A regional training authority equips welding schools and small workshops by open tender. It needs a floor-mounted six-axis robot arm for MIG/MAG welding of steel frames. The torch has to work inside those frames, where hanging supply lines catch on the work. The cells are small, so there is no floor space for wire equipment beside the arm.

Trainees will run the arm into things, and the authority's own fitters will repair it with ordinary tools. The faces for tools, spools and floor plates must follow the sizes below, so that later tenders stay open to other suppliers. Control cabinets and welding sources are bought separately.

| Need | Target or limit |
|---|---|
| Yearly number | 300 |
| Price of the arm, without cabinet and source | 15,000 euros at most |
| Payload, torch included | 6 kg, centred 60 mm beyond the tool flange and 30 mm off its axis |
| Reach to the wrist centre | 1,430 mm, to the nearest 10 mm |
| Turning about the base | at least 300°, at 200°/s or more |
| Repeatability | ±0.1 mm |
| Mass with a full spool | 200 kg at most |
| Width at the tool flange and for 60 mm behind it, supply lines included | 100 mm at most |
| Welding | 250 A at 60 % duty, 1.2 mm wire, gas at 1 bar |
| Wire | 10 kg spools to ISO 544, carried by the machine |
| Cabinet supply | 200 V, 3,650 W of motors |
| Surroundings | IP54, 0 to 45 °C, spatter |
| Existing floor plates | four M16 anchors on a 310 mm square |
| Tool face | ISO 9409-1-50-4-M6 |

**Design reasoning**

I start with the arm stretched out level, because that case sizes the big joints. I put the shoulder axis 195 mm ahead of the base axis, the elbow 580 mm further on, and the wrist centre 630 mm along and 175 mm above the elbow. Stretched, that gives 195 + 580 + √(630² + 175²) = 1,429 mm.

With estimated masses, the moment about the shoulder (J2) is 29 kg × 0.3 m for the lower arm, 18 × 0.7 for elbow and feeder, 8.5 × 1.0 for the forearm, 2.5 × 1.3 for the wrist and 6 × 1.42 for the payload. That is 41.6 kg m, or about 410 N m. The elbow (J3) needs about 116 N m with the forearm level.

**Keeping the torch cable off the work**

The 100 mm limit at the wrist decides the layout of the front end. A torch cable beside the wrist asks for a bend radius of about 75 mm, so its loop stands 150 mm wide. I lead it through the middle instead: a 15 mm coaxial cable carries wire, gas, current and the shock sensor's pair. It runs through the J4 reducer, under the forearm's arch and through a steel tube of 16.5 mm bore in the wrist. A swivel at each end takes up the turning of J4 and J6, so the cable only has to bend.

That bend limits J5 to 95° each way. The cable leaves the wrist tube 61 mm ahead of J5, and to keep its radius of 75 mm it must stand 75 × (1 − cos 95°) − 61 × sin 95° = 21 mm off the J4 axis. The forearm's arch leaves it 27 mm. At 120° it would need 60 mm, and would bend to about 50 mm radius instead. Two acetal posts in the fork stop the wrist at 98.5°.

A J6 motor at the wrist would be 106 mm long and stand in the cable's way. Both wrist motors therefore lie crosswise in the forearm, above the cable, and drive by belt. J6 goes on through a cross shaft on the J5 axis, mitre gears and a 20 to 36 tooth spur pair into a hollow 30 to 1 strain wave unit, 54 to 1 in all. The widest thing at the flange is that unit's 90 mm rim.

The wire feeder sits behind the elbow, which leaves about 750 mm of cable to push wire through. The spool stays on the turret. At the feeder's place its 10.6 kg would add some 45 N m to J2 and swing with every move.

**Six drives from 3,650 W**

Repeatability rules out ordinary planetary gearheads on the first three axes: 3 arcminutes of backlash is 1.2 mm at full reach. I use cycloidal reducers whose own angular-contact bearings carry the next link.

- J1 and J2 each have the same drive: 1,300 W, 8.3 N m, 101 to 1. 8.3 × 101 × 0.8 = 671 N m, held to the reducer's 600 against the 410 that J2 needs.
- J3 has 750 W: 2.4 × 105 × 0.8 = 202 N m against 116.
- J4, J5 and J6 each have the same 100 W motor. Tool and wrist load J5 with 6 × 9.81 × 0.19 + 2.5 × 9.81 × 0.08 = 13.1 N m against a rated 15. J4 sees the same load with the wrist bent square, plus about 8.5 × 9.81 × 0.03 = 2.5 N m from the forearm's arch, and has 19. J6 needs 1.8 and has 9.5.

At 4,500 rpm J1 could turn at 267°/s, and I rate it at 225. With an estimated 56 kg m² of arm, its 1,500 N m peak gets there in about 0.15 s.

**Getting power past a motor on the axis**

A hollow J1 reducer would let the cables rise through the centre, but it needs an offset motor and another gear stage. The price aim decides against it. The motor stands on the axis, and the harness rolls in a U-shaped loop round the base's pedestal.

The loop is 780 mm long. Its strands lie 147 mm apart, so the fold takes about 231 mm. The remaining 549 mm at a radius of 128 mm is 246° of arc, and J1 needs 170° each way. The bundle rests on an acetal ring and slides against polyamide tape on the walls. Two 35 mm² leads carry the current in it, about 195 A averaged for heating (250 × √0.6). A single 50 mm² cable in free air goes on outside the arm to a brass block ahead of the feeder. The block is live and only painted, so a trainee could get a shock: it needs an insulating cover, which isn't in the model yet.

I expect the bundle to reach about 75 °C, so the gas hose is soft PA12.

**Iron where it must be stiff, aluminium where it need only be thin**

At 300 a year a sand-casting pattern pays for itself and a die does not. For the lower arm I compare ductile iron with aluminium. Equal stiffness takes 170/70 = 2.4 times the aluminium wall, and at 2.7 against 7.1 kg/dm³ that saves only 8 % of the mass. Iron is cheaper, so lower arm and turret are ductile iron and the base is grey iron.

Elbow and forearm have thin walls of about 6 to 9 mm that the foundry sets, not the load, so there A356 saves real mass. It also sits where mass costs torque.

The main castings have 1.2° of draft and 3 mm of stock on most machined faces. Where a boss is much thicker than the wall that feeds it, the mould gets a chill. The first iron castings need a trial for hard spots near tapped holes.

The lower arm is a single-sided hollow beam with 6 mm walls, open at both bolt pockets, and the conduit runs inside it. Eighteen M8 screws hold it to J2. At the 1,500 N m peak the outer ones see 1.7 kN each, which friction carries at a 17 kN preload and 0.15.

The connector box, rear cover, brackets and spool stand are laser-cut steel, most of them folded. The wrist housing is milled from 6061, because its crossing gear bores must agree and most are cut in one set-up.

**What a crash may break**

A J1 overrun at full speed carries ½ × 56 × 3.93² = 430 J. Rubber small enough to fit cannot take that, so the stop is a mild steel tee let into the base. Its post has a plastic modulus of 19.05 × 19²/4 = 1,719 mm³ and, at a flow stress of some 380 MPa, bends at about 650 N m. Bending through 38° takes up the 430 J, and once the connector box is off, two M6 screws release the tee for renewal. The motor's 2.4 kg rotor, geared 101 to 1, adds some 110 J, or about 10° more; the pocket's room for that has to be worked out.

J3 has two polyurethane buffers, 28 × 40 mm, and J2 lands on a buffered steel post when it goes back. Stretched out at full speed it brings ½ × 36 × 3.93² = 280 J, plus some 110 J from its own motor's rotor; whether the post's 40 × 25 mm buffer takes that is still to be calculated. Going forward, J2 has only a small rubber pad: it will not absorb an overrun at full speed, so there I rely on the controller's limits. If they fail, a trainee can be struck: the pad must give way to a stop that takes the full overrun, and the arm's fall as well, before the elbow reaches the floor. At the torch, a bought shock sensor gives way at about 18 N at the tip.

**Putting it together and getting back in**

The turret goes onto the base first, and its reducer is bolted from below through the hollow pedestal. Lower arm, elbow, forearm and wrist follow. The harness is drawn in with its clips loose, and most of these are screwed down from outside. Its lower end is clamped in the open on a tongue of the connector box, which then slides into the base.

With the wrist straight and the sensor off, the torch cable is pushed in whole from the flange. The encoder battery hangs under a lid of its own. J1's grease port faces down inside the pedestal, where it could only be reached with the robot lifted, and no fitter should work under a hoisted robot. A riser and a 10 mm pipe, in a groove under the base's floor, therefore lead it to a nipple in a notch at the foot's side. With both plugs in the turret's deck taken out, new grease pressed in at the nipple drives the old out there.

**Against the brief**

- Payload: met on static torque, with J5 the tightest at 13.1 of 15 N m. The cable's drag is still to be tested.
- Reach: 1,429 mm by the sum above; still to be checked is that the closer stops let the arm stretch out level.
- Turning: met, 340° at a rated 225°/s against 300° at 200°/s.
- Mass: met by estimate, 178 kg of 200.
- Wrist width: met, 90 mm of 100.
- Supply: met, 2 × 1,300 + 750 + 3 × 100 = 3,650 W at 200 V.
- Floor plates, tool face and ISO 544 spools: met, with four 18 mm holes on a 310 mm square; four M6 on a 50 mm circle round a 31.5 mm pilot; and a 50 mm hub for the 50.5 mm bore, its driving pin 44.5 mm out.
- Repeatability, IP54, spatter, the temperature range, welding duty and gas flow: to be tested. The cable ducts in base and turret have drain holes and hold only insulated cable and the gas hose.
- Repair with ordinary tools: not shown. J4's output screws need a 250 mm bit, and J1's reducer is unbolted from under the base, so a way to lay the robot down safely must be found.
- Price: not costed, and must be, against the 15,000 euros, before release. The on-axis J1 motor, the iron castings, the repeated motor types and the sheet-metal parts serve it.

Two cables bend more tightly than they should at the ends of travel, by my estimate: the welding cable over J3 (41 mm against 58) and the conduit over J2 and J3 (down to 44 against 94). I treat them as wear parts, but worn through they bare motor or welding current. The stops of J2 and J3 must close in until each cable keeps its radius; the angles, and the working room lost, have to be worked out. The free wire conduit from the spool is 1,900 mm long and does not reach round an arm folded far back, so welding programs must keep out of that corner. A trainee jogging there would tear it and bare the wire. A longer one would bow out further beside the arm and catch on the work, so the J2 and J3 stops must also shut off that corner, and the feed must be tested.

**A weak J2 stop, overbent cables and a live block**

The model that follows still lacks the stronger J2 stop, the closer stops of J2 and J3 and the brass block's cover, and each of them holds up its release.

design.py (build123d, millimetres) builds the pieces and their assembly, and ends with product, the parts list, where each made piece names the folder of its shop programs. Its other words: bodies: what moves as one, the first standing still; joins: how the copies of a body hold; joints: a tree, each at 0 in the pose drawn; couples: gears, screws, belts and cables; cables: drawn only; order: each copy with the way it comes from, and how far; show: about six seconds of the product at work; stands: false if it is held, hung or bolted down; mounted: what a wall, door or bench holds; yearly: how many are made in a year; spec: the ratings, loads, sizes and flows of such a product; drives: what moves each axis; tools: tool points with their payload; unit: two parts of one bought reducer or screw; harnesses: wires and cables with their ends, holds and runs, cut to length; tolerances: datums, sizes and fits that matter, by piece. Part 1 of 6:

FILE: design.py
"""Six-axis arc welding robot with a hollow wrist: 1,430 mm reach, 6 kg payload."""

import math
from collections import namedtuple
from functools import cache

from build123d import *


# ---------------------------------------------------------------- hole patterns
WAYS = {"+X": (1, 0, 0), "-X": (-1, 0, 0), "+Y": (0, 1, 0), "-Y": (0, -1, 0), "+Z": (0, 0, 1), "-Z": (0, 0, -1)}
PITCH = {3: 0.5, 4: 0.7, 5: 0.8, 6: 1, 8: 1.25, 10: 1.5, 12: 1.75}
CLEAR = {3: 3.4, 4: 4.5, 5: 5.5, 6: 6.6, 8: 9, 10: 11, 12: 13.5}
CUT = Mode.SUBTRACT

# places: one for each mouth, z pointing out of the metal; kind: drill, flat, ream, ream blind, tap or tap through
Holes = namedtuple("Holes", "places d depth kind pitch", defaults=("drill", None))


def face(way, at=(0, 0, 0)):
    """The place at a point whose z points that way."""
    return Plane(at, x_dir=(0, 1, 0) if "X" in way else (1, 0, 0), z_dir=WAYS[way]).location


def spots(way, level, points):
    """Places on a face square to an axis; the points give the two other coordinates, in the order x, y, z."""
    k = "XYZ".index(way[1])
    return [face(way, (*p[:k], level, *p[k:])) for p in points]


def spots_on(place, points):
    return [place * Pos(*p) for p in points]


def polar(r, angle, centre=(0, 0)):
    return centre[0] + r * math.cos(math.radians(angle)), centre[1] + r * math.sin(math.radians(angle))


def ring(d, count, start=0, centre=(0, 0)):
    return [polar(d / 2, start + k * 360 / count, centre) for k in range(count)]


def grid(w, h, centre=(0, 0)):
    return [(centre[0] + i * w / 2, centre[1] + j * h / 2) for i, j in ((-1, -1), (1, -1), (1, 1), (-1, 1))]


def rect(x0, x1, y0, y1, r=0):
    return [(x0, y0, r), (x1, y0, r), (x1, y1, r), (x0, y1, r)]


def tapped(places, size, depth, through=False, pitch=None):
    return Holes(places, size, depth, "tap through" if through else "tap", pitch or PITCH[size])


def passing(threads, grip, piece=Pos()):
    """Clearance holes for these threads, in the piece at that place which the screws clamp."""
    return Holes([piece.inverse() * p * Pos(0, 0, grip) for p in threads.places], CLEAR[threads.d], grip)


def sunk(holes, d, depth):
    """Counterbores whose floors are the mouths of these holes."""
    return Holes([p * Pos(0, 0, depth) for p in holes.places], d, depth, "flat")


def moved(place, holes):
    return holes._replace(places=[place * p for p in holes.places])


SHOULDER_X, SHOULDER_Z, ARM_LENGTH, ELBOW_RISE, FOREARM_REACH = 195, 435, 580, 175, 630
POSE = {"J1": 0, "J2": -21, "J3": -26, "J4": 0, "J5": 40, "J6": 0}
LIMITS = {"J1": (-170, 170), "J2": (-85, 150), "J3": (-60, 170), "J4": (-155, 155), "J5": (-95, 95), "J6": (-360, 360)}
FOREARM_ROOT = 264
J5_X = FOREARM_REACH - FOREARM_ROOT
SHOULDER = (SHOULDER_X, SHOULDER_Z)
ARM = Pos(SHOULDER_X, 0, SHOULDER_Z) * Rot(0, POSE["J2"], 0)
ELBOW = ARM * Pos(0, 0, ARM_LENGTH) * Rot(0, -POSE["J3"], 0)
FOREARM = ELBOW * Pos(FOREARM_ROOT, 0, ELBOW_RISE)
WRIST = FOREARM * Pos(J5_X, 0, 0) * Rot(0, POSE["J5"], 0)

DRAFT, STOCK, LEAD_IN, PLAY = 1.2, 3, 0.6, 0.04  # degrees; machining stock; chamfer; what a spigot is under its bore
SLOPE = math.tan(math.radians(DRAFT))
SHEET, THICK_SHEET, PLATE, COVER_WALL, RIM_STOCK, SCALLOP = 2.28, 3.04, 6.35, 4, 2, 10
GASKET_SHEET, GASKET = 1, 0.8  # as cut, and as squeezed
CLINCH_HOLE = 5.4  # for M4 self-clinching nuts

# An axis is mastered at this angle, where a pin drops through reamed holes in both its links; J6 by a gauge from the flange's dowel to the ears' flat
MASTER_ANGLE, MASTER_PIN, WRIST_MASTER_PIN = {"J1": 0, "J2": 0, "J3": 75, "J4": 90, "J5": 0}, 8, 4

# ---------------------------------------------------------------- bought drive units
# z = 0 is the seat of the case's flange and the output looks up; gap: from that seat down to the motor's flange
Cycloidal = namedtuple("Cycloidal", "od body spigot flange front face output pcd bolt bolts gap hub seal ratio")
CRANKS = (110, 230, 350)
MAIN_BOLTS = [polar(r, c + a) for c in CRANKS for r, a in ((59, -24), (59, -8), (59, 8), (59, 24), (42, -12), (42, 12))]
ELBOW_BOLTS = [polar(42, c + a) for c in CRANKS for a in (-33, -11, 11, 33)]
MAIN_REDUCER = Cycloidal(190, 160, 16, 24, 44, 54, 140, 175, 8, MAIN_BOLTS, 52, 40, 62, 101)
ELBOW_REDUCER = Cycloidal(145, 118, 14, 18, 36, 46, 100, 133, 6, ELBOW_BOLTS, 48, 30, 47, 105)
CASE_BOLTS, CARRIER_PILOT, CARRIER_PILOT_H, CARRIER_GRIP, SEAL_W, CORD = 16, 50, 5, 17, 7, 3
PILOT_RING, PILOT_RING_GAP, BONDED_SEAL_T = (45, 2), 1.6, 1  # bore and cord of the O-ring on the floor of the carrier's pilot

# z = 0 is the seat of the flange and the output looks up; body, depth and tail lie below it
StrainWave = namedtuple("StrainWave", "od flange pcd screws bolt body depth face output out_pcd out_screws tail shaft input in_pcd spigot bore ratio")
ROLL_REDUCER = StrainWave(115, 9, 102, 12, 4, 90, 27.5, 21, 76, 57, 12, 34.5, 35, 44, 37, 32, 29, 50)
WRIST_REDUCER = StrainWave(84, 7, 74, 8, 3, 64, 14, 18, 54, 44, 8, 20, 24, 32, 26, 21, 19, 50)
J6_REDUCER = WRIST_REDUCER._replace(od=90, pcd=80, body=70, ratio=30)
WAVE_PILOT, INPUT_SCREWS = 2, 6

# z = 0 is the flange's face and the shaft looks up; stator, brake and length end below it; sockets lie on the -x side
Servo = namedtuple("Servo", "square flange pcd bolt pilot pilot_h shaft shaft_l stator brake length encoder rotor key")
MAIN_MOTOR = Servo(130, 14, 145, 8, 110, 5, 22, 55, 126, 160, 214, 66, 70, (6, 32))
ELBOW_MOTOR = Servo(80, 8, 90, 6, 70, 3, 19, 35, 82, 112, 142, 58, 42, (6, 20))
WRIST_MOTOR = Servo(40, 6, 46, 3, 30, 2.5, 8, 25, 56, 84, 106, 38, 18, None)
SHAFT_FLAT = 0.5

# HTD 3M belts, 9 wide: teeth of the motor's pulley, of the driven pulley and of the belt
Belt = namedtuple("Belt", "driver driven teeth")
J4_BELT, J5_BELT, J6_BELT = Belt(30, 56, 80), Belt(30, 44, 190), Belt(30, 30, 233)
BELT_PITCH, BELT_W, BELT_BACK, BELT_LAND, BELT_TOOTH = 3, 9, 0.8, 0.38, 1.05
GROOVE_W, GROOVE_DEPTH, TIP_R = 1.9, 1.28, 0.3  # HTD 3M groove
PULLEY_HUB, PULLEY_FLANGE, PULLEY_FACE, PULLEY_GAP, WHEEL_W, WHEEL_WEB = 7.5, 1.2, 10.3, 7, 11, 6
BELT_PLANE = PULLEY_GAP + PULLEY_HUB + PULLEY_FLANGE + PULLEY_FACE / 2  # from the motor's flange


def pitch_radius(teeth):
    return teeth * BELT_PITCH / (2 * math.pi)


def centres(belt):
    """The distance between the pulleys at which this belt is taut."""
    r1, r2 = pitch_radius(belt.driver), pitch_radius(belt.driven)
    straight = belt.teeth * BELT_PITCH - math.pi * (r1 + r2)
    return (straight + math.sqrt(straight**2 - 8 * (r1 - r2) ** 2)) / 4


def case_threads(unit, seat):
    return tapped(spots_on(seat, ring(unit.pcd, CASE_BOLTS, 180 / CASE_BOLTS)), unit.bolt, 14)


def carrier_threads(unit):
    return tapped(spots("+Z", unit.face, unit.bolts), 8, 16)


def motor_threads(motor, seat):
    return tapped(spots_on(seat * Rot(180, 0, 0), ring(motor.pcd, 4, 45)), motor.bolt, 14)


def wave_threads(unit, seat, depth, through=False):
    return tapped(spots_on(seat, ring(unit.pcd, unit.screws, 180 / unit.screws)), unit.bolt, depth, through)


def output_threads(unit):
    return tapped(spots("+Z", unit.face, ring(unit.out_pcd, unit.out_screws)), 4, 9)


def input_threads(unit):
    return tapped(spots("-Z", -unit.tail, ring(unit.in_pcd, INPUT_SCREWS)), 3, 5)


WRIST_MOTOR_THREADS = tapped(spots("-Z", 0, ring(WRIST_MOTOR.pcd, 4, 45)), WRIST_MOTOR.bolt, THICK_SHEET, True)
HOSE_D, WELD_CABLE_D, TORCH_CABLE_D, LEAD_D = 28, 13.5, 15, 8
HARNESS_GRIP, WELD_CABLE_GRIP = 24.5, 11.8  # bores that squeeze the main bundle and the welding cable
CLIP_BAND, CLIP_W, CLIP_LEG, CLIP_NUT = 2.8, 15, 2, 5  # band with its liner; the two legs together

# ---------------------------------------------------------------- base
FOOT, FOOT_TOP, FOOT_PAD, FOOT_RELIEF, ANCHOR_SQUARE = 375, 18, 80, 4, 310
BASE_D, BASE_H, BASE_WALL, BASE_FLOOR = 320, 131, 7, 20
PEDESTAL_D, PEDESTAL_H = 164, 126
PEDESTAL_ROOF = PEDESTAL_H - CARRIER_GRIP - 2
RIB_OFFSET, RIB_W, RIB_TOP, RIB_END = 45, 9, 43, 212
BASE_PAD_X, BASE_PAD_W, BASE_PAD_H = -184, 204, 122
BASE_WINDOW_TOP = 62
BASE_WINDOW = rect(-62, 62, BASE_FLOOR + 2, BASE_WINDOW_TOP, 10)
# The J1 stop is a mild steel tee whose foot is let into the base all round. The turret's lug meets its buffers at 170.5 degrees.
# An overrun at full speed (434 J) bends the post 38 degrees at about 650 N m and 27 kN, J1 stands by 180 degrees, and the tee is renewed
J1_STOP_R, J1_STOP_Z, J1_STOP_T, J1_STOP_FOOT, J1_STOP_POST, J1_STOP_PLAY, J1_STOP_GRIP = 173.5, 84, 19.05, (104, 18), (19, 56), 0.3, 12.5
J1_STOP, J1_BUFFER = face("+X", (-J1_STOP_R - J1_STOP_T / 2, 0, J1_STOP_Z)), (16, 6)
ANCHOR_HOLES = Holes(spots("+Z", FOOT_TOP - 2, grid(ANCHOR_SQUARE, ANCHOR_SQUARE)), 18, FOOT_TOP - 2)  # for M16 anchors
FOOT_DOWELS = Holes(spots("-Z", 0, [(172, -122), (172, 122)]), 12, FOOT_TOP, "ream")
BOX_THREADS = tapped(spots("-X", BASE_PAD_X, grid(146, 66, (0, 68))), 6, 12)
J1_STOP_THREADS = moved(J1_STOP, tapped(spots("-Z", J1_STOP_T, [(-42, 0), (42, 0)]), 6, 9))
J1_MASTER_AT = polar(J1_STOP_R, 150)  # under an ear on the turret's far side
BASE_MASTER = Holes(spots("+Z", BASE_PAD_H, [J1_MASTER_AT]), MASTER_PIN, 12, "ream blind")
BASE_DRAINS = Holes(spots("-Z", FOOT_RELIEF, ring(200, 4, 45)), 9, BASE_FLOOR - FOOT_RELIEF)
# The harness rolls on an acetal ring, and against glide tape on the walls of base and turret
GLIDE_RING, GLIDE_T, GLIDE_THREADS = (210, 292), 1.52, tapped(spots("+Z", BASE_FLOOR, [polar(122, a) for a in (195, 235)]), 5, BASE_FLOOR - FOOT_RELIEF, True)
TAPE_T, BASE_TAPE, TURRET_TAPE = 0.5, (29, 129, -150, 150), (137, 187, -92, 150)  # heights and angles between which it lies
BASE_EARTH = tapped(spots("-X", BASE_PAD_X, [(-73, 68)]), 6, 12)
J1_SEAT = face("-Z", (0, 0, PEDESTAL_H + MAIN_REDUCER.face))
# J1 is filled through the carrier's bore, and the old grease leaves at the plugs in the turret's deck.
# A riser under the pedestal's roof and a pipe in a groove under the floor lead to a nipple at the foot's side
BASE_GREASE = tapped(spots("-Z", PEDESTAL_ROOF, [(0, 0)]), 10, PEDESTAL_H + CARRIER_PILOT_H - PEDESTAL_ROOF, True, 1)
GREASE_RISER, GREASE_PIPE, GREASE_PIPE_L = 24, face("+Y", (0, 4.5, 9)), 169.5
GREASE_PORT = tapped(spots("+Y", GREASE_RISER / 2, [(0, GREASE_PIPE.position.Z)]), 10, 8, pitch=1)
GREASE_PIPE_END = tapped([Pos(0, 0, GREASE_PIPE_L)], 6, 7, True)

BOX_LENGTH, BOX_W, BOX_TOP, BOX_BOTTOM, BOX_RECESS = 143, 200, 127, 7, 28
BOX = face("-Z", (BASE_PAD_X, 0, BOX_TOP))
PANEL = face("+X", (BASE_PAD_X - BOX_LENGTH + BOX_RECESS, 0, 68))
PANEL_EDGE, PANEL_RIM, PANEL_SCREWS = rect(-95, 95, -54, 54, 5), 13, [*grid(178, 96), (0, -48), (89, 0), (0, 48), (-89, 0)]
TRAY, TRAY_L = Pos(BASE_PAD_X, 0, BOX_BOTTOM), BOX_LENGTH - BOX_RECESS - THICK_SHEET - GASKET  # floor and end walls of the box
HARNESS_ENTRY, ENTRY_D = face("-X", (BASE_PAD_X, -8, 42)), 32
# A tongue on the box reaches through the base's window and anchors the J1 loop
TONGUE, TONGUE_EDGE = Pos(0, 0, 25), [(BASE_PAD_X, 16, 0), (-89, 16, 3), (-82, 38, 3), (-134, 55, 10), (BASE_PAD_X, 55, 0)]
BASE_CLIP = TONGUE * Rot(0, 0, 162) * Pos(120, 0, THICK_SHEET)
LID_L, LID_W = 70, 184
LID, LID_SCREWS = Pos(BASE_PAD_X - LID_L / 2 - 4, 0, BOX_TOP + GASKET), grid(50, 168)
LID_THREADS = tapped(spots_on(LID * Pos(0, 0, -GASKET), LID_SCREWS), 4, SHEET, True)
PANEL_THREADS = moved(PANEL, tapped(spots("-Z", THICK_SHEET + GASKET, PANEL_SCREWS), 4, SHEET, True))
# Bulkhead housings of sizes 16B for the motors and 10B for the signals: place on the plate, and pitch of the screws along it
SOCKETS, SOCKET_W, SOCKET_FLANGE = [(face("-Z", (-25, 19, 0)) * Rot(0, 0, 90), 103), (face("-Z", (59, 0, 0)), 83)], 35, 5
SOCKET_THREADS = tapped([p for place, pitch in SOCKETS for p in spots_on(place, grid(32, pitch))], 4, THICK_SHEET, True)
WELD_SOCKET_AT, GAS_INLET_AT = (-56, -22), (-6, -22)
FEED_THROUGH_D, FEED_THROUGH_FLAT = 28, 13  # the flat keeps it from turning in its sheet
BOARD_SIZE, BOARD_T, BOARD_HOLES, SPACER_H = (44, 60), 1.6, grid(36, 52), 10
BOARD = face("-Z", (0, 36, -SPACER_H))  # under the lid
BATTERY, BATTERY_SIZE, BATTERY_EARS = face("-Z", (0, -36, 0)), (36, 56, 18), [(0, -33), (0, 33)]

# ---------------------------------------------------------------- turret
SKIRT_Z, DECK_Z, FRONT_DECK_Z, CEILING_Z, FRONT_CEILING_Z, TURRET_WALL, BOSS_D = 134, 232, 222, 222, 210, 7, 196
DUCT_X, DUCT_Y, DUCT_Z, SHELF_X, SHELF_Y = (-175, -5), (-204, 44), 145, 105, -225
DECK_X, DECK_STEP_Y, SKIRT_BAND, SKIRT_FACED = 72, -62, (BASE_D + 3, 168), BASE_D + 6
DECK_FACED = [(-260, -300, 0), (SHELF_X + 1, -300, 0), (SHELF_X + 1, DECK_STEP_Y, 31.5), (DECK_X, DECK_STEP_Y, 0), (DECK_X, 230, 0), (-260, 230, 0)]
SHOULDER_D, SHOULDER_NEAR, SHROUD_D = 222, -55, 196
ARM_FACE = -65  # both carriers' faces
J2_SEAT = face("-Y", (SHOULDER_X, ARM_FACE + MAIN_REDUCER.face, SHOULDER_Z))
SHOULDER_FAR = ARM_FACE + MAIN_REDUCER.face + MAIN_REDUCER.gap
UPRIGHT = [(88, 200, 0), (140, 150, 0), (166, 150, 0), (296, 392, 0), (195, 435, 0), (88, 435, 0)]
UPRIGHT_Y = (-46, 34)
UPRIGHT_RECESS = [(104, 284, 5), (186, 304, 5), (178, 320, 4), (140, 332, 30), (104, 362, 3)]
UPRIGHT_POCKET = [(100, 230, 8), (190, 230, 8), (236, 322, 6), (160, 322, 40), (100, 360, 6)]  # far side
STOP_BOSS = [(108, 212, 4), (148, 212, 6), (188, 288, 10), (177, 309, 3), (160, 305, 4), (156, 326, 4), (138, 326, 4), (134, 297, 4), (108, 289, 4)]
STOP_BOSS_POCKET, STOP_BOSS_Y = [(115, 228, 4), (145, 228, 5), (179, 294, 4), (117, 277, 5)], -104
J1_LUG_Z, J1_EAR_Z = (124, 136, 157), (144, 164)
J1_LUG = rect(150, 194, *J1_LUG_Z[1:], 5)
J1_LUG_HOLE = Holes(spots("-Y", -12, [(178, 147)]), 8, 24)
J1_TOOTH = rect(J1_STOP_R - 9, J1_STOP_R + 8.5, J1_LUG_Z[0], 150, 3)  # carries the lug's flanks down over the whole buffer
J2_MASTER_R, J2_MASTER_ANGLE = 124, 110  # an ear on the hub, behind the arm
J2_MASTER_AT = polar(J2_MASTER_R, J2_MASTER_ANGLE)
J2_POST, J2_POST_D, J2_POST_H, POST_BUFFER, POST_BUFFER_FLOOR = Pos(-25, -108, DECK_Z), 38, 78, (40, 25), 4  # the arm lands on it at -86 degrees
LIFTING_SEATS = tapped([Pos(SHOULDER_X, 18, SHOULDER_Z + SHOULDER_D / 2 - 2), Pos(-144, -2, DECK_Z)], 12, 22)  # for two DIN 580 eyes, fitted for transport only
ZERO_PAD, ZERO_PAD_Y = rect(4, 86, 143, 164, 4), -163
DECK_OPENING, DUCT_WINDOW = rect(-158, -50, -196, -100, 18), rect(-160, -20, 160, 212, 12)
J1_MOTOR = J1_SEAT * Pos(0, 0, -MAIN_REDUCER.gap)
J2_MOTOR = J2_SEAT * Pos(0, 0, -MAIN_REDUCER.gap) * Rot(0, 0, 90)
GREASE_WALL = 22
MAIN_GREASE = tapped(spots("+Z", DECK_Z, [(-72, 0), (0, 72)]) + spots("+Y", SHOULDER_FAR, ring(144, 2, 90, SHOULDER)), 10, GREASE_WALL, True, 1)
ZERO_MARK, ZERO_MARK_T = face("-Y", (45, ZERO_PAD_Y, 152.5)), 1.52
ZERO_THREADS = tapped(spots_on(ZERO_MARK, [(-26, 0), (26, 0)]), 4, 6)
DUCT_DRAINS = Holes(spots("-Z", DUCT_Z, [(-140, -150), (-70, -178)]), 9, 10)
TURRET_CLIP = Rot(0, 0, 160) * Pos(119, 0, 199) * Rot(180, 0, 0)
DECK_CLIPS = [Pos(-104, 20, DECK_Z) * Rot(0, 0, 180), Pos(44, 82, DECK_Z) * Rot(0, 0, 90)]

CABLE_COVER = Pos(0, -155, DECK_Z)
CABLE_COVER_PLAN = rect(-172, 103, -68, 68, 16)
CABLE_COVER_ROOF = [(-190, -10, 0), (120, -10, 0), (120, 49, 0), (-4, 104, 50), (-108, 104, 22), (-190, -8, 0)]
CABLE_COVER_STEP = [(-1, 125, 0), (1, 80, 8), (80, 80, 0), (80, 125, 0)]  # (y, z): the far half is lower, under the arm's sweep
CABLE_COVER_SCREWS, CABLE_COVER_GRIP = [(-160, 56), (-160, -56), (91, -56), (91, 56)], 10
CABLE_COVER_THREADS = tapped(spots_on(CABLE_COVER, CABLE_COVER_SCREWS), 5, 8)
TOWER_Y, TOWER_SIDES, HOSE_RISE, HOSE_SPLAY = -43, (-65, -9), 27, 20
SHOULDER_GLAND = Pos(-46, TOWER_Y, 126) * Rot(0, 0, -HOSE_SPLAY) * Rot(0, 90 - HOSE_RISE, 0)  # on the cable cover
NOTCH_GROMMET, LEAD_NOTCH = Pos(-108, 65.6, 0), [(-16, -4, 0), (16, -4, 0), (15, 30, 12), (-15, 30, 12)]  # the J1 and J2 leads leave the cover here
NOTCH_LEAD_Z, NOTCH_LEAD_D = 15, 10

REAR_COVER_X, REAR_COVER_Y, REAR_COVER_TOP = -238, (-176, 16), 248
REAR_COVER = face("+X", (REAR_COVER_X, REAR_COVER_Y[0], DUCT_Z))
REAR_COVER_THREADS = tapped(spots("-X", DUCT_X[0], [(-193, 157), (33, 163), (33, 213), (-193, 180)]), 5, 9.5)
TERMINAL = face("-Y", (-206, REAR_COVER_Y[0], 208))

# ---------------------------------------------------------------- lower arm: z runs from J2 to J3
# lower and upper end radius, the front and rear angles at which each end begins, then (x, z) along the front and rear edge
Outline = namedtuple("Outline", "low high low_angles high_angles front rear")
ARM_EDGE = Outline(92, 68, (14, 194), (-10, 168), [(70, 92), (50, 188), (37, 304), (38, 400), (50, 490)], [(-86, 490), (-104, 400), (-116, 280), (-113, 170), (-105, 70)])
ARM_FLAT = Outline(83, 62, (30, 176), (-22, 178), [(38, 98), (18, 188), (6, 304), (9, 400), (30, 490)], [(-70, 490), (-78, 400), (-84, 280), (-82, 170), (-80, 70)])
ARM_INNER, ARM_PARTING, ARM_CREASE, ARM_OUTER, ARM_WALL = -75, -100, -136, -160, 6
ARM_SCOOP = [(ARM_OUTER - 5, 470, 0), (ARM_OUTER + 1, 512, 200), (-112, 660, 0), (-170, 660, 0)]  # (y, z): the upper end thins
LOWER_POCKET, UPPER_POCKET = (75, 40, 165, [(20, 84), (-56, 66)]), (55, 185, -15, [(22, 500), (-54, 496)])  # radius, angles, corners
POCKET_FLOOR = ARM_FACE - CARRIER_GRIP - 2
ARM_PAD, ARM_PAD_H = rect(-79, -42, 168, 222, 4), 2
CLAMPS = spots("-Y", ARM_OUTER - ARM_PAD_H, [(-26, 98), (-28, 480)])
CLAMP_L, CLAMP_W, CLAMP_EAR, CLAMP_ARCH, CLAMP_SCREWS = 66, 18, 7, WELD_CABLE_D - 0.9, [(-25, 0), (25, 0)]
CLAMP_THREADS = tapped([p for clamp in CLAMPS for p in spots_on(clamp, CLAMP_SCREWS)], 5, ARM_WALL + ARM_PAD_H, True)
ARM_PAD_THREADS = tapped(spots("-Y", ARM_OUTER - ARM_PAD_H, [(-61, 187), (-61, 209)]), 8, ARM_WALL + ARM_PAD_H, True)
BUFFERS = [face("+X", (65, -90, 125)), face("-X", (-104, -90, 44))]
BUFFER_D, BUFFER_H = 20, 6
BUFFER_THREADS = tapped(BUFFERS, 6, 9)
POCKET_RIB_H, BOLT_BAY = 8, (58, 38)  # the rib between the lower pocket's three bays of bolts; a bay's distance and radius
# The ends of an arc rib on the elbow meet two buffers on a boss of the arm, just past each limit. At full speed (116 J) one gives 18 mm, at about 15 kN
J3_STOP_R, J3_STOP_Y, J3_STOP_TOP, J3_BUFFER, J3_RIB_ANGLES = 94, -60.5, -46, (28, 40), (-6, 47.5)
J3_STOP = face("-Y", (0, J3_STOP_Y, ARM_LENGTH)) * Rot(0, 0, 180 + (sum(J3_RIB_ANGLES) + sum(LIMITS["J3"])) / 2)
J3_BUFFER_THREADS = tapped([J3_STOP * Rot(0, 0, 31 * side) * Pos(J3_STOP_R, -31.5 * side) * Rot((-90 - DRAFT) * side, 0, 0) for side in (-1, 1)], 6, 11)
J3_MASTER_R, ARM_POST_D = 92, 18
ARM_MASTER = Holes(spots("+Y", ARM_FACE + CARRIER_PILOT_H, [J2_MASTER_AT]) + spots("+Y", J3_STOP_TOP, [polar(J3_MASTER_R, 180 + MASTER_ANGLE["J3"], (0, ARM_LENGTH))]), MASTER_PIN, 12, "ream blind")
ARM_CLIPS = [clamp * Pos(*aside, -50) for clamp, aside in zip(CLAMPS, ((-13, 0), (-23, -25)))]  # inside the arm

# ---------------------------------------------------------------- elbow: x runs along J4, z from J3 up to it
ELBOW_HUB_D, ELBOW_NEAR, ELBOW_SHROUD_D = 166, -50, 150
J3_SEAT = face("-Y", (0, ARM_FACE + ELBOW_REDUCER.face, 0))
ELBOW_FAR = ARM_FACE + ELBOW_REDUCER.face + ELBOW_REDUCER.gap
J3_MOTOR = J3_SEAT * Pos(0, 0, -ELBOW_REDUCER.gap) * Rot(0, 0, 215)
ELBOW_GREASE = tapped(spots("+Y", ELBOW_FAR, ring(98, 2, 125)), 10, GREASE_WALL, True, 1)
STRUT, STRUT_Y = [(0, 0, 0), (57, -59, 0), (203, 92, 0), (203, 130, 0), (64, 130, 0), (60, 108, 20), (28, 87, 20), (-30, 87, 0)], (-42, 26)
STRUT_POCKETS = [[(86, -14, 4), (140, 43, 4), (88, 24, 4)], [(82, 33, 4), (122, 50, 5), (106, 82, 5), (48, 82, 4), (70, 56, 30)]]
SADDLE, SADDLE_Z = rect(-72, -14, 20, 96, 5), 93
J4_CASE = [(60, 90, 10), (112, 90, 12), (128, 55, 10), (168, 55, 12), (206, 95, 12), (206, 235, 6), (60, 235, 6)]
J4_CASE_REAR, J4_CASE_Y, J4_WALL, NOSE_D = 63, 58, 6, 120
J4_CHIN = rect(190, 238, 95, 140, 6)
J4_SEAT = face("+X", (FOREARM_ROOT - ROLL_REDUCER.face, 0, ELBOW_RISE))
J4_ROOM = [(72, 97, 6), (118, 97, 12), (136, 70, 8), (168, 70, 8), (196, 100, 8), (196, 228, 8), (72, 228, 8)]
J4_REAR_WINDOW = rect(-41, 41, 128, 218, 12)
ELBOW_COVER_EDGE = [(122, 100, 20), (133, 58, 10), (167, 58, 12), (203, 96, 12), (203, 232, 10), (78, 232, 10), (86, 166, 30)]
ELBOW_COVER_H, ELBOW_COVER_R, ELBOW_COVER_GRIP = 15, 6, 4.5
ELBOW_COVER = face("-Y", (0, -J4_CASE_Y - GASKET, 0))
ELBOW_COVER_SCREWS = [(150, 64), (197, 104), (196.5, 225.5), (86, 226), (93, 168), (141, 226)]
ELBOW_COVER_THREADS = tapped(spots("-Y", -J4_CASE_Y, ELBOW_COVER_SCREWS), 4, 9)
ELBOW_GLAND = Pos(156, 140, ELBOW_COVER_H + COVER_WALL)  # on the elbow cover
ELBOW_PLATE, ELBOW_PLATE_EDGE, ELBOW_PLATE_SCREWS = face("-X", (J4_CASE_REAR - GASKET, 0, ELBOW_RISE)), rect(-54, 54, -56, 56, 8), grid(92, 96)
ELBOW_PLATE_THREADS = tapped(spots_on(ELBOW_PLATE * Pos(0, 0, -GASKET), ELBOW_PLATE_SCREWS), 5, 9)
# A duct leads the torch cable from the rear plate to the cable sleeve, on which its lip seal runs, so the J4 drive's room is shut.
# The wrist's leads enter it aslant through a bush in its collar, and what runs in from the forearm runs out at the back
CABLE_DUCT, DUCT_THREAD, DUCT_STEM, DUCT_L, DUCT_SEAL = face("+X", (J4_CASE_REAR - GASKET, 0, ELBOW_RISE)) * Rot(0, 0, 90), (25, 1.5), 9, 132, (35, 4)
DUCT_BORE, DUCT_SLANT, DUCT_BUSH = 33, 20, (12, 10)
DUCT_ENTRY = Pos(21, 0, 58) * Rot(0, 180 - DUCT_SLANT, 0)  # on top
TOP_BOSSES = tapped(spots("+Z", 236, [(84, 0), (146, 0)]), 8, 9, True)
SADDLE_THREADS = tapped(spots("+Z", SADDLE_Z, [(-60, -28), (-60, 14), (-30, 8)]), 8, 14)
J3_RIB_R, J3_RIB_Y = J3_STOP_R + 8, -71  # the arc whose ends meet the buffers
HUB_NUB, HUB_NUB_Y, NOSE_RIB = rect(-100, -76, -11, 11, 4), J3_STOP_TOP + 3, rect(200, 240, 139, 157, 4)
J4_MASTER_R, J4_MASTER_DROP = 66, 4  # the pin passes under the forearm's cover
J4_STOP_Y, J4_STOP_T, J4_STOP_W, J4_WASHER_T = 61, 9.53, 34, 1.6  # the forearm's lug meets this pad at 156.5 degrees
J4_STOP, J4_STOP_X = face("+Y", (0, J4_STOP_Y, ELBOW_RISE)), (207, FOREARM_ROOT + 11)
J4_STOP_PAD = rect(J4_STOP_X[0], 241, ELBOW_RISE - J4_STOP_W / 2 - 2, ELBOW_RISE + J4_STOP_W / 2 + 2, 4)
J4_STOP_THREADS = tapped(spots_on(J4_STOP, [(215.5, 0), (234.5, 0)]), 6, 10.5)
LEAD_GLAND = face("+Y", (104, J4_CASE_Y, 196))
J4_MOTOR_X, J4_MOTOR_Z, J4_PAD_Y = 182, ELBOW_RISE - centres(J4_BELT), 34
J4_MOTOR = face("+X", (J4_MOTOR_X, 0, J4_MOTOR_Z))
J4_BRACKET_THREADS = tapped(spots("-Y", J4_PAD_Y, [(146, J4_MOTOR_Z + 30), (166, J4_MOTOR_Z + 30)]), 4, 9)

FEEDER = Pos(-200, 0, ELBOW_RISE)
FEEDER_BRACKET = Pos(0, 0, SADDLE_Z)
FEEDER_BRACKET_EDGE = [(-266, -30, 8), (-100, -40, 20), (-16, -40, 6), (-16, 88, 8), (-130, 88, 20), (-266, 50, 8)]
FEEDER_D, FEEDER_DROP, ROLL_D, WIRE_D = 116, ELBOW_RISE - SADDLE_Z - PLATE, 30, 1.2
FEEDER_THREADS = tapped(spots("-Z", -FEEDER_DROP, grid(70, 20, (0, 6))), 6, 16)
FEEDER_CLIP = Pos(-40, 64, PLATE) * Rot(0, 0, 90)  # on the bracket
POWER_BLOCK, BLOCK_HALF, BLOCK_Y, OUTLET_D, OUTLET_SEAT = Pos(-34, 0, ELBOW_RISE), 19, (-40, 50), 14, 12
STANDOFF_AT, STANDOFF_D, STANDOFF_H = (-12, 37), 25, 65  # the insulator that carries the block on the bracket
BLOCK_Z = (STANDOFF_H - FEEDER_DROP, 22)
BLOCK_T = BLOCK_Z[1] - BLOCK_Z[0]
STANDOFF = POWER_BLOCK * Pos(*STANDOFF_AT, -FEEDER_DROP)
STANDOFF_FOOT, STANDOFF_HEAD = tapped([face("-Z")], 8, 16), tapped([Pos(0, 0, STANDOFF_H)], 8, 16)
LINER_D, LINER_SEAT, LINER_RING, GAS_BORE, GAS_PORT_X = 4, 12, (4, 1.5), 6, 0  # the gas flows round the wire's liner from here to the diffuser
# The welding cable enters the block through a strain relief gland, which leans the way that J3 draws it, and a screw clamps its ferrule in a bore
WELD_ENTRY, WELD_GLAND_STEM, FERRULE_BORE, FERRULE_SCREW_LIFT = Pos(-2, -29, -1.5) * Rot(140, 0, 0) * Rot(0, 25, 0), 6, (12, 22), 4.8
# Each end of the torch cable is a swivel with a plain plug no thicker than the cable; a set screw on its flat clamps it in its socket
PLUG_L, PLUG_NOSE, PLUG_FLAT, PLUG_RING, PLUG_GROOVE, SWIVEL_L, SWIVEL_JOURNAL = 32, (12.5, 7), 20.5, (10, 1.5), (27.4, 29.5), 20, (10, 14)
PLUG_SEAT, GAS_ROOM_D, CABLE_BOOT_L, CABLE_BOOT_EAR = 18, 9, 26, 3
PLUG_STEP, RING_LEAD_D, RING_LEAD_ANGLE = PLUG_SEAT + 0.5 - PLUG_NOSE[1], 14, 30  # a cone at the block's step leads the plug's O-ring into its bore

# ---------------------------------------------------------------- forearm: x runs along J4 from its root
FOREARM_EDGE = [(15, 0, 14), (165, 0, 300), (315, -33, 40), (338, -54, 50), (420, -54, 54), (420, 54, 54), (328, 54, 80), (170, 97, 320), (32, 97, 16), (15, 78, 16)]
FOREARM_Y, FORK_Y, FORK_X, PRONG_WALL, RIM = 65, 46, 204, 7, 10
ROOT_D, ROOT_GRIP, ROOT_BORE, TUNNEL_D = 102, 13, 42, 70
# x, half width, depth below J4, fullness of the keel under the covers
KEEL = [(16, 48, 48, 2), (40, 50, 43, 2.3), (90, 53, 37, 3), (160, 55, 31, 4), (230, 57, 28, 5), (285, 57, 22, 5)]
MOTOR_ROOM, MOTOR_Z = rect(30, 196, 40, 88, 8), 64
J5_MOTOR_X, J6_MOTOR_X = (J5_X - math.sqrt(centres(belt) ** 2 - MOTOR_Z**2) for belt in (J5_BELT, J6_BELT))
J5_MOTOR = face("+Y", (J5_MOTOR_X, FOREARM_Y, MOTOR_Z))
J6_MOTOR = face("-Y", (J6_MOTOR_X, -FOREARM_Y, MOTOR_Z)) * Rot(0, 0, 180)
MOTOR_WINDOW, MOTOR_PLATE_SCREWS, TENSION = rect(-34, 24, -22, 22, 5), [(-39, 0), (30, 0)], 2
MOTOR_PLATE_EDGE = [(-47, -8, 5), (-22, -21, 5), (21, -21, 3), (38, -8, 5), (38, 8, 5), (21, 21, 3), (-22, 21, 5), (-47, 8, 5)]
MOTOR_PLATE_THREADS = tapped(spots_on(J5_MOTOR, MOTOR_PLATE_SCREWS) + spots_on(J6_MOTOR, MOTOR_PLATE_SCREWS), 4, 8)
FOREARM_COVER_H, FOREARM_COVER_R, FOREARM_COVER_GRIP = 33, 10, 4.5
FOREARM_COVER_SCREWS = [(21, 40), (106, 91.5), (106, 5.5), (226, 75.5), (226, -7.5), (316, 51.5), polar(48.5, -90, (J5_X, 0)), polar(48.5, 0, (J5_X, 0))]
FOREARM_COVER_THREADS = tapped(spots("-Y", -FOREARM_Y, FOREARM_COVER_SCREWS) + spots("+Y", FOREARM_Y, FOREARM_COVER_SCREWS), 4, 9)
NEAR_COVER, FAR_COVER = face("-Y", (0, -FOREARM_Y - GASKET, 0)), face("+Y", (0, FOREARM_Y + GASKET, 0))
J5_SEAT = face("-Y", (J5_X, FORK_Y + PRONG_WALL + WRIST_REDUCER.flange, 0))
J5_THREADS = wave_threads(WRIST_REDUCER, face("+Y", (J5_X, FORK_Y + PRONG_WALL, 0)), PRONG_WALL, True)
SUPPORT_BEARING, SUPPORT_JOURNAL, SUPPORT_SEAT = (40, 52, 7), 40.02, 52.03  # m5; the outer ring is bonded where it finds itself
LEAD_BUSH, LEAD_BUSH_D, WRIST_LEAD_D = Pos(106, 0, 40), 18, 8
SLEEVE_D, SLEEVE_BORE, SLEEVE_L, SLEEVE_FLANGE = 28, 25.6, 77, (48, 3)
ROOT_NUB = rect(1, 22, -57, -44, 4)
J4_LUG_END, J4_LUG_Y = 12, -73
J5_STOPS, J5_STOP_D, J5_STOP_L = spots("+Y", -FORK_Y, [polar(44, a, (J5_X, 0)) for a in (164, 196)]), 20, 18  # the near ear's flanks meet them at 98.5 degrees
J5_STOP_THREAD = tapped([face("-Z")], 8, J5_STOP_L, True)
J5_STOP_THREADS = tapped([stop * face("-Z") for stop in J5_STOPS], 8, J5_STOP_L, True)
J5_MASTER_AT = (33, -19)  # from the J5 axis

# ---------------------------------------------------------------- wrist: x runs along J6 from J5
DRUM_D, DRUM_X, DRUM_FLOOR, GEAR_ROOM_D, PINION_ROOM_D = 88, (61, 99), 66, 42, 23.5
EAR_R, EAR_Y, CABLE_GAP, GAP_R = 30, 44, (-13, 34), 8.5
J6_SEAT = face("+X", (DRUM_X[1], 0, 0))
J6_THREADS = wave_threads(J6_REDUCER, J6_SEAT, 8)
MODULE, PINION_TEETH, GEAR_TEETH, GEAR_W, BACKLASH = 1, 20, 36, 8, 0.06
SIDE_Y = -MODULE * (PINION_TEETH + GEAR_TEETH) / 2
SIDE = face("+X", (0, SIDE_Y, 0))  # the pinion shaft's axis, from the mitre gears' apex
CROSS = face("-Y")  # the cross shaft's axis
MITRE_MODULE, MITRE_TEETH, MITRE_BACK, MITRE_HUB, MITRE_SCREW, SHIM = 0.8, 20, 16, 12, 13.5, 0.5
SMALL_BEARING, SHAFT_D, JOURNAL, SMALL_SEAT = (6, 15, 5), 6, 5.98, 14.99  # gears and inner rings slide on; seats M6
CARTRIDGE_D, CARTRIDGE_Z, CARTRIDGE_GROOVE, PINION_Z = 20, (MITRE_BACK + SHIM, 66), 42, (70, 79)
TRUNNION_SPIGOT, TRUNNION_D, TRUNNION_END = 22, 44, FOREARM_Y + PULLEY_GAP - SHIM
CLOSE_PLAY = 0.02  # of the two ground spigots that set the gears' mesh
TRUNNION_THREADS = tapped(spots("-Y", -EAR_Y, [polar(15, a) for a in (67.5, 157.5, 202.5, 292.5)]), 3, 9)
EAR_SCREWS = [polar(WRIST_REDUCER.out_pcd / 2, a) for a in (45, 90, 135, 225, 270, 315)]
CARTRIDGE_THREAD = tapped(spots("-Y", -EAR_Y, [(CARTRIDGE_GROOVE, 0)]), 4, 7, True)
WRIST_TUBE_D, WRIST_TUBE_BORE, WRIST_TUBE_SEAT, WRIST_TUBE_HEAD = 18, 16.5, 20, 20.05  # the gear room's inner wall, pressed into its floor
# The rooms of the mitre and spur gears are packed with grease, each through its own plug
WRIST_GREASE = tapped([face("-X", (-EAR_R, SIDE_Y + 3, 0)), face("+Z", (DRUM_FLOOR + 8, 0, DRUM_D / 2))], 10, 24, True, 1)

FLANGE = J6_SEAT * Pos(0, 0, J6_REDUCER.face)
FLANGE_D, FLANGE_T, FLANGE_GRIP, FLANGE_PILOT, FLANGE_CLOCK = 63, 11, 6, 31.5, 22.5  # ISO 9409-1-50-4-M6
FLANGE_THREADS = tapped(spots("+Z", FLANGE_T, ring(50, 4, 45)), 6, FLANGE_T + WAVE_PILOT, True)
FLANGE_DOWEL = (0, 25)
FLANGE_SEAL, SENSOR_DOWEL = (24, 3), (22, 0)  # the seal shuts the gear room round the wrist tube
INSULATOR_D, INSULATOR_T, MOUNT_D, MOUNT_L, MOUNT_GRIP, MOUNT_BORE = 72, 8, 70, 42, 6, 34
BUSH_D, BUSH_L, BUSH_HEAD, MOUNT_DOWEL, DOWEL_L, DOWEL_IN_DISC = 8, 10, (11.8, 2), (0, -25), 12, 5  # no metal crosses the insulator
INSULATOR = FLANGE * Pos(0, 0, FLANGE_T)
MOUNT = INSULATOR * Pos(0, 0, INSULATOR_T)
MOUNT_THREADS = tapped(spots("+Z", MOUNT_L, ring(60, 4)), 4, 10)
SENSOR, SENSOR_FLANGE, BOOT, HOLDER_END = MOUNT * Pos(0, 0, MOUNT_L), 5, (50, 24), 60
NECK = SENSOR * Pos(0, 0, HOLDER_END)
NECK_D, NECK_SEAT, NECK_STRAIGHT, NECK_R, NECK_BEND, NOZZLE_L, STICK_OUT = 17, 22, (7, 16), 120, 22, 80, 10
NOZZLE = NECK * Pos(0, -NECK_R, NECK_STRAIGHT[0]) * Rot(NECK_BEND, 0, 0) * Pos(0, NECK_R, NECK_STRAIGHT[1])
NECK_COLLAR, NECK_KEY, NECK_THREAD, NECK_NUT_L = (21, -6, -3), (4, 5), (24, 1.5), 18  # a key clocks the neck, and a union nut draws it onto its seat
GAS_RING, GAS_RING_GAP = (7, 1.5), 1.15
CLAMP_ANGLE, CLAMP_Z, CORE_D = 148, 19, 28  # where the screw that clamps the swivel's plug is reached

# ---------------------------------------------------------------- wire spool
STAND_Y, SPOOL_AT, SPOOL_D, SPOOL_W, SPOOL_BORE, SPOOL_CORE_D, COIL_D = 96, (-106, 426), 236, 103, 50.5, 124, 200
STAND, STAND_BEND = face("+Y", (0, STAND_Y, DECK_Z)), 10
STAND_EDGE = [(-60, 16.35, 0), (20, 16.35, 0), (20, 60, 20), (-57, 170, 20), (-57, 236, 6), (-154, 236, 6), (-154, 146, 6), (-100, 146, 6), (-100, 100, 20), (-60, 40, 20)]
STAND_THREADS = tapped(spots("+Z", DECK_Z, [(-42, 134), (2, 134)]), 8, DECK_Z - CEILING_Z, True)
GUIDE_THREADS = tapped(spots("-Y", STAND_Y, [(-140, 418), (-140, 452)]), 6, PLATE, True)
GUIDE_T = 4.76
GUIDE = face("+Y", (0, STAND_Y - GUIDE_T, 0))
GUIDE_TIP, GUIDE_ROOT, GUIDE_LEG = [(-266, 530), (-318, 478)], [(-126, 392), (-126, 470)], 122
COUPLING_FOOT, COUPLING_AT = (40, 12), (60, 102)  # far enough out for the J3 motor to pass the conduit
SPINDLE = face("+Y", (SPOOL_AT[0], STAND_Y + PLATE, SPOOL_AT[1]))
SPINDLE_D, SPINDLE_COLLAR, SPINDLE_JOURNAL, SPINDLE_END = 20, (44, 11.5), 87, 107
# The hub takes ISO 544 spools, S200 (55 wide) to S300 (103 wide): bore 50.5, driving hole 10 at 44.5 from the axis
HUB_Z, HUB_FLANGE, HUB_FLATS, HUB_L, HUB_SEAT, HUB_THREAD, NARROW_SPOOL = 12, (106, 8), 80, 129, 75, (50, 2), 55
HUB_PIN_R, HUB_PIN = 44.5, (9, 8)
SPRING_L, BRAKE_D, BRAKE_T, WASHER_T = 20, 37, 3, 2.5
BRAKE_Z = SPINDLE_COLLAR[1] + SPRING_L


# ================================================================ features that many pieces share
def outline(corners, inset=0):
    """A face through corners (x, y, radius), with its edge moved in by inset."""
    points = [Vector(c[0], c[1]) for c in corners]
    hand = math.copysign(1, sum(a.cross(b).Z for a, b in zip(points, points[1:] + points[:1])))
    bends = []
    for k, corner in enumerate(corners):
        come, go = (points[k] - points[k - 1]).normalized(), (points[(k + 1) % len(points)] - points[k]).normalized()
        turn = math.atan2(come.cross(go).Z, come.dot(go))
        inward = Vector(-(come + go).Y, (come + go).X).normalized() * hand
        convex = math.copysign(1, turn * hand)
        tip = points[k] + inward * (inset / math.cos(turn / 2))
        r = max(corner[2] - inset * convex, 1) if len(corner) > 2 and corner[2] else 0
        run = r * abs(math.tan(turn / 2))
        bends.append((tip - come * run, tip + inward * (convex * r * (1 / math.cos(turn / 2) - 1)), tip + go * run))
    edges = []
    for bend, following in zip(bends, bends[1:] + bends[:1]):
        if (bend[2] - bend[0]).length > 1e-4:
            edges.append(Edge.make_three_point_arc(*bend))
        if (following[0] - bend[2]).length > 1e-4:
            edges.append(Edge.make_line(bend[2], following[0]))
    shape = Face(Wire(edges))
    return shape if shape.normal_at().Z > 0 else -shape


def laid(shape, axis, level):
    """Corners or a face laid square to an axis; they give the two other coordinates, in the order x, y, z."""
    plane = {"X": Plane.YZ.offset(level), "Y": Plane.XZ.offset(-level), "Z": Plane.XY.offset(level)}[axis]
    return plane.location * (outline(shape) if isinstance(shape, list) else shape)


def disc(d, centre=(0, 0)):
    return Pos(*centre) * Face(Wire.make_circle(d / 2))


def prism(shape, axis, start, end, mode=Mode.ADD, place=Pos()):
    return extrude(place * laid(shape, axis, start), end - start, dir=heading(place, WAYS["+" + axis]), mode=mode)


def drafted(shape, axis, start, end, edge=0, mode=Mode.ADD, draft=DRAFT):
    """An extrusion that narrows from start to end, where its edge is rounded."""
    way = Vector(WAYS["+" + axis]) * math.copysign(1, end - start)
    base = laid(shape, axis, start)
    with BuildPart() as body:
        extrude(base if base.normal_at().dot(way) > 0 else -base, abs(end - start), taper=draft)
        if edge:
            fillet(body.faces().sort_by(Axis((0, 0, 0), way))[-1].edges(), edge)
    return add(body.part, mode=mode)

def parted(shape, near, far, edge=0, mode=Mode.ADD):
    """A side outline drafted both ways from the parting at y = 0."""
    with BuildPart() as body:
        drafted(shape, "Y", 0, near, edge)
        drafted(shape, "Y", 0, far, edge)
    return add(body.part, mode=mode)


def turned(profile, place=Pos(), mode=Mode.ADD):
    """A body of revolution about the place's z, through corners (diameter, z) or (diameter, z, radius)."""
    section = Plane.XZ.location * outline([(p[0] / 2, *p[1:]) for p in profile])
    return add(place * Solid.revolve(section, 360, Axis.Z), mode=mode)


def rod(d, z0, z1, place=Pos(), mode=Mode.ADD):
    return prism(disc(d), "Z", z0, z1, mode, place)


def tube(d, bore, z0, z1):
    return [(bore, z0), (d, z0), (d, z1), (bore, z1)]


def seat(d, depth, place):
    """A bore below the place, with a lead-in at its mouth."""
    turned([(0, -depth), (d, -depth), (d, -LEAD_IN), (d + 2 * LEAD_IN, 0), (0, 0)], place, CUT)


def spigot_face(d, place):
    """Faces a hub over d, round the spigot that centres a cycloidal reducer's carrier."""
    pilot, h = CARRIER_PILOT - PLAY, CARRIER_PILOT_H
    turned([(0, h), (pilot - 2 * LEAD_IN, h), (pilot, h - LEAD_IN), (pilot, 0), (d, 0), (d, 4 * h), (0, 4 * h)], place, CUT)


def cut_holes(*patterns):
    tools = []
    for holes in patterns:
        profile = [(0, 0), (holes.d, 0), (holes.d, -holes.depth), (0, -holes.depth)]
        if holes.kind == "tap":  # the tap drill goes two pitches further, and leaves its point
            core, end = holes.d - holes.pitch, holes.depth + 2 * holes.pitch
        elif holes.kind == "ream blind":
            core, end = holes.d - 0.2, holes.depth + 2.5
        if holes.kind in ("tap", "ream blind"):
            profile[3:] = [(core, -holes.depth), (core, -end), (0, -end - 0.18 * core)]
        tool = Solid.revolve(Plane.XZ.location * outline([(d / 2, z) for d, z in profile]), 360, Axis.Z)
        tools += [place * tool for place in holes.places]
    add(tools, mode=CUT)


def flange(sheet, a, b, leg, t, r=None, down=False, corner=3, wider=0):
    """Folds a leg square to the sheet along its edge from a to b, with the metal on the left. Gives the leg's place: x from b to a, y outward."""
    r, a, b = r or t, Vector(*a), Vector(*b)
    width = (a - b).length
    root = sheet * Plane(b, x_dir=a - b, z_dir=(0, 0, 1)).location
    pivot, angle = (-r, -90) if down else (t + r, 90)
    section = laid(rect(0, width, 0, t), "Y", 0)
    add(root * Solid.revolve(section, 90, Axis((0, 0, pivot), (angle, 0, 0))))
    place = root * Pos(0, 0, pivot) * Rot(angle, 0, 0) * Pos(0, 0, -pivot)
    prism([(-wider, 0, 0), (width + wider, 0, 0), (width + wider, leg, corner), (-wider, leg, corner)], "Z", 0, t, place=place)
    return place


def point(place, *offset):
    return (place * Pos(*offset)).position


def heading(place, way=(0, 0, 1)):
    return point(place, *way) - place.position


def clinched(threads, piece=Pos()):
    """Holes in the sheet at that place for the self-clinching nuts that carry these threads."""
    return Holes([piece.inverse() * p for p in threads.places], CLINCH_HOLE, SHEET)


def feed_through_section(play=0):
    return (disc(FEED_THROUGH_D + 2 * play) & outline(rect(-20, 20, -20, FEED_THROUGH_FLAT + play))).face()


def behind(place, depth):
    """The place on the other side of a wall, looking the other way."""
    return place * Pos(0, 0, -depth) * Rot(180, 0, 0)


def clip_reach(d):
    """From the bundle's axis to the screw of a P-clip."""
    return d / 2 + 9


def clip_thread(clip, d, wall):
    """The thread for a P-clip inside a casting, tapped from outside through this much wall."""
    return tapped([clip * Pos(clip_reach(d), 0, -wall) * Rot(180, 0, 0)], 6, wall, True)


def saddle_threads(saddle, d):
    """The two threads in the sheet under a cable saddle."""
    return tapped(spots_on(saddle, [(-clip_reach(d), 0), (clip_reach(d), 0)]), 5, THICK_SHEET, True)


def mirrored(half):
    """The corners of an outline that is symmetric about y, from those of its right half."""
    return half + [(-x, y, r) for x, y, r in half[::-1]]


def cycloidal_seat(unit, motor, place, shroud):
    """Machines a housing for a cycloidal reducer and its motor: face, pilot, grease room, seal bore and motor pilot."""
    rod(shroud, 0, unit.face, place, CUT)
    seat(unit.body, unit.gap - GREASE_WALL, place)
    back = place * Pos(0, 0, -unit.gap) * Rot(180, 0, 0)
    seat(motor.pilot, motor.pilot_h + 1, back)
    seat(unit.seal, SEAL_W + 1, back * Pos(0, 0, -motor.pilot_h - 1))
    rod(unit.hub + 6, -unit.gap, 0, place, CUT)


def cycloidal_room(unit, place):
    """The cored room that such a seat is machined from."""
    floor, d = GREASE_WALL - unit.gap + STOCK, unit.body - 2 * STOCK
    turned([(0, -unit.gap - 12), (unit.hub - 1, -unit.gap - 12), (unit.hub + 1, floor, 3), (d - 2, floor, 4), (d, 12), (0, 12)], place)


# ================================================================ base
BASE_CARRIER_HOLES = passing(moved(J1_SEAT, carrier_threads(MAIN_REDUCER)), CARRIER_GRIP)
BASE_HOLES = [ANCHOR_HOLES, sunk(ANCHOR_HOLES, 36, 3), FOOT_DOWELS, BOX_THREADS, J1_STOP_THREADS, BASE_MASTER, BASE_EARTH,
              BASE_CARRIER_HOLES, sunk(BASE_CARRIER_HOLES, 14.5, 3), GLIDE_THREADS, BASE_GREASE]


@cache
def base_skin():
    half = FOOT / 2
    with BuildPart() as skin:
        drafted(rect(-half, half, -half, half, 22), "Z", FOOT_RELIEF, FOOT_TOP, 3)
        for x, y in grid(FOOT - FOOT_PAD - 2, FOOT - FOOT_PAD - 2):
            drafted(rect(x - FOOT_PAD / 2, x + FOOT_PAD / 2, y - FOOT_PAD / 2, y + FOOT_PAD / 2, 21), "Z", FOOT_RELIEF, -STOCK)
        foot_d = BASE_D + 2 * SLOPE * (BASE_H + STOCK - FOOT_TOP)
        turned([(0, FOOT_TOP - 1), (foot_d + 20, FOOT_TOP - 1), (foot_d + 18, FOOT_TOP), (foot_d, FOOT_TOP, 7), (BASE_D, BASE_H + STOCK), (0, BASE_H + STOCK)], Rot(0, 0, 180))
        drafted(rect(BASE_PAD_X - 5, -110, -BASE_PAD_W / 2, BASE_PAD_W / 2, 6), "Z", FOOT_RELIEF, BASE_PAD_H, 3)
        with BuildPart(mode=Mode.PRIVATE) as rib:  # two gussets flank each anchor
            drafted(rect(140, RIB_END, -RIB_W / 2, RIB_W / 2, 3), "Z", FOOT_TOP - 1, RIB_TOP, draft=2)
            prism([(150, RIB_TOP + 1), (RIB_END + 1, FOOT_TOP), (RIB_END + 1, RIB_TOP + 1)], "Y", -RIB_W, RIB_W, CUT)
        add([Rot(0, 0, 45 + 90 * k) * Pos(0, side * RIB_OFFSET) * rib.part for k in range(4) for side in (-1, 1)])
    return skin.part


@cache
def pedestal_room():
    inner, roof = PEDESTAL_D - 2 * BASE_WALL, PEDESTAL_ROOF
    with BuildPart() as room:
        turned([(0, -24), (inner + 2, -24), (inner + 6, FOOT_RELIEF), (inner, roof, 6), (0, roof)])
    return room.part


def ring_wall(z):
    """The inside diameter of the base's drafted wall at that height."""
    return BASE_D - 2 * BASE_WALL + 5 * (BASE_H + STOCK + 1 - z) / (BASE_H + STOCK + 1 - BASE_FLOOR)


@cache
def base_room():
    """The ring in which the harness rolls, and its window to the connector box."""
    wall, top = BASE_D - 2 * BASE_WALL, PEDESTAL_H + STOCK
    with BuildPart() as room:
        turned([(CARRIER_PILOT + 6, 160), (CARRIER_PILOT + 8, top), (PEDESTAL_D, top, 3), (PEDESTAL_D + 6, BASE_FLOOR, 10), (ring_wall(BASE_FLOOR), BASE_FLOOR, 8), (wall, BASE_H + STOCK + 1), (wall, 160)])
        prism(BASE_WINDOW, "X", BASE_PAD_X - 12, -125)
    return room.part


def j1_stop_pocket():
    """The pocket's floor: a slot for the tee's foot, and above it room for the post to bend."""
    x, y = (size / 2 + J1_STOP_PLAY for size in J1_STOP_FOOT)
    return J1_STOP * laid(mirrored([(x, -y, 8.5), (x, y, 8.5), (20, y, 1), (20, 14, 2), (66, 60, 8.5)]), "Z", J1_STOP_T)


def make_base():
    with BuildPart() as base:
        add(base_skin())
        add([base_room(), pedestal_room()], mode=CUT)
        rod(2 * FOOT, -2 * STOCK, 0, mode=CUT)
        rod(2 * FOOT, BASE_H, BASE_H + 2 * STOCK, mode=CUT)
        spigot_face(PEDESTAL_D + 20, Pos(0, 0, PEDESTAL_H))
        prism(rect(-FOOT, FOOT, -1, BASE_H), "X", BASE_PAD_X - 10, BASE_PAD_X, CUT)
        extrude(j1_stop_pocket(), 2 * J1_STOP_T, dir=WAYS["-X"], mode=CUT)
        prism(rect(-5.5, 5.5, -1, 14.5), "Y", 60, FOOT / 2, CUT)  # groove of the grease pipe
        prism(rect(-11, 11, FOOT / 2 - 14.5, FOOT, 5), "Z", -1, FOOT_TOP + 5, CUT)  # notch for its nipple
        cut_holes(*BASE_HOLES, BASE_DRAINS)
    return base.part


def make_grease_riser():
    with BuildPart() as riser:
        prism(hexagon(GREASE_RISER), "Z", 2, PEDESTAL_ROOF - 1)
        rod(10, PEDESTAL_ROOF - 1, PEDESTAL_ROOF + 10)
        rod(6, GREASE_PIPE.position.Z, PEDESTAL_ROOF + 10, mode=CUT)
        cut_holes(GREASE_PORT)
    return riser.part


def make_glide_ring():
    with BuildPart() as glide:
        with BuildSketch():
            Circle(GLIDE_RING[1] / 2)
            Circle(GLIDE_RING[0] / 2, mode=CUT)
        extrude(amount=GLIDE_T)
        cut_holes(passing(GLIDE_THREADS, GLIDE_T, Pos(0, 0, BASE_FLOOR)))
    return glide.part


def make_connector_box():
    """The hood; it ends half a thickness short of the tray's faces, which leaves a corner for the weld."""
    bend, end = 2 * SHEET, -SHEET / 2
    half, leg = BOX_W / 2 - bend, BOX_TOP - BOX_BOTTOM - bend + end
    with BuildPart() as box:
        prism(rect(-BOX_LENGTH, end, -half, half), "Z", 0, SHEET)
        flange(Pos(), (-BOX_LENGTH, -half), (end, -half), leg, SHEET, corner=1)
        flange(Pos(), (end, half), (-BOX_LENGTH, half), leg, SHEET, corner=1)
        prism(rect(-25, 25, -77, 77, 3), "Z", -SHEET - GASKET, 0, CUT, BOX.inverse() * LID)  # battery hatch
        cut_holes(clinched(LID_THREADS, BOX))
    return box.part


TRAY_HOLES = [clinched(PANEL_THREADS, TRAY), passing(BOX_THREADS, SHEET, TRAY), passing(BASE_EARTH, SHEET, TRAY), Holes([TRAY.inverse() * HARNESS_ENTRY * Pos(0, 0, SHEET)], ENTRY_D, SHEET)]


def make_box_tray():
    bend = 2 * SHEET
    half, leg = BOX_W / 2 - SHEET, BOX_TOP - SHEET - BOX_BOTTOM - bend
    with BuildPart() as tray:
        prism(rect(bend - TRAY_L, -bend, -half, half), "Z", 0, SHEET)
        flange(Pos(), (-bend, -half), (-bend, half), leg, SHEET, corner=2.5)
        flange(Pos(), (bend - TRAY_L, half), (bend - TRAY_L, -half), leg, SHEET, corner=2.5)
        prism(outline(PANEL_EDGE, PANEL_RIM), "Z", 0, 10, CUT, TRAY.inverse() * PANEL)
        cut_holes(*TRAY_HOLES)
    return tray.part
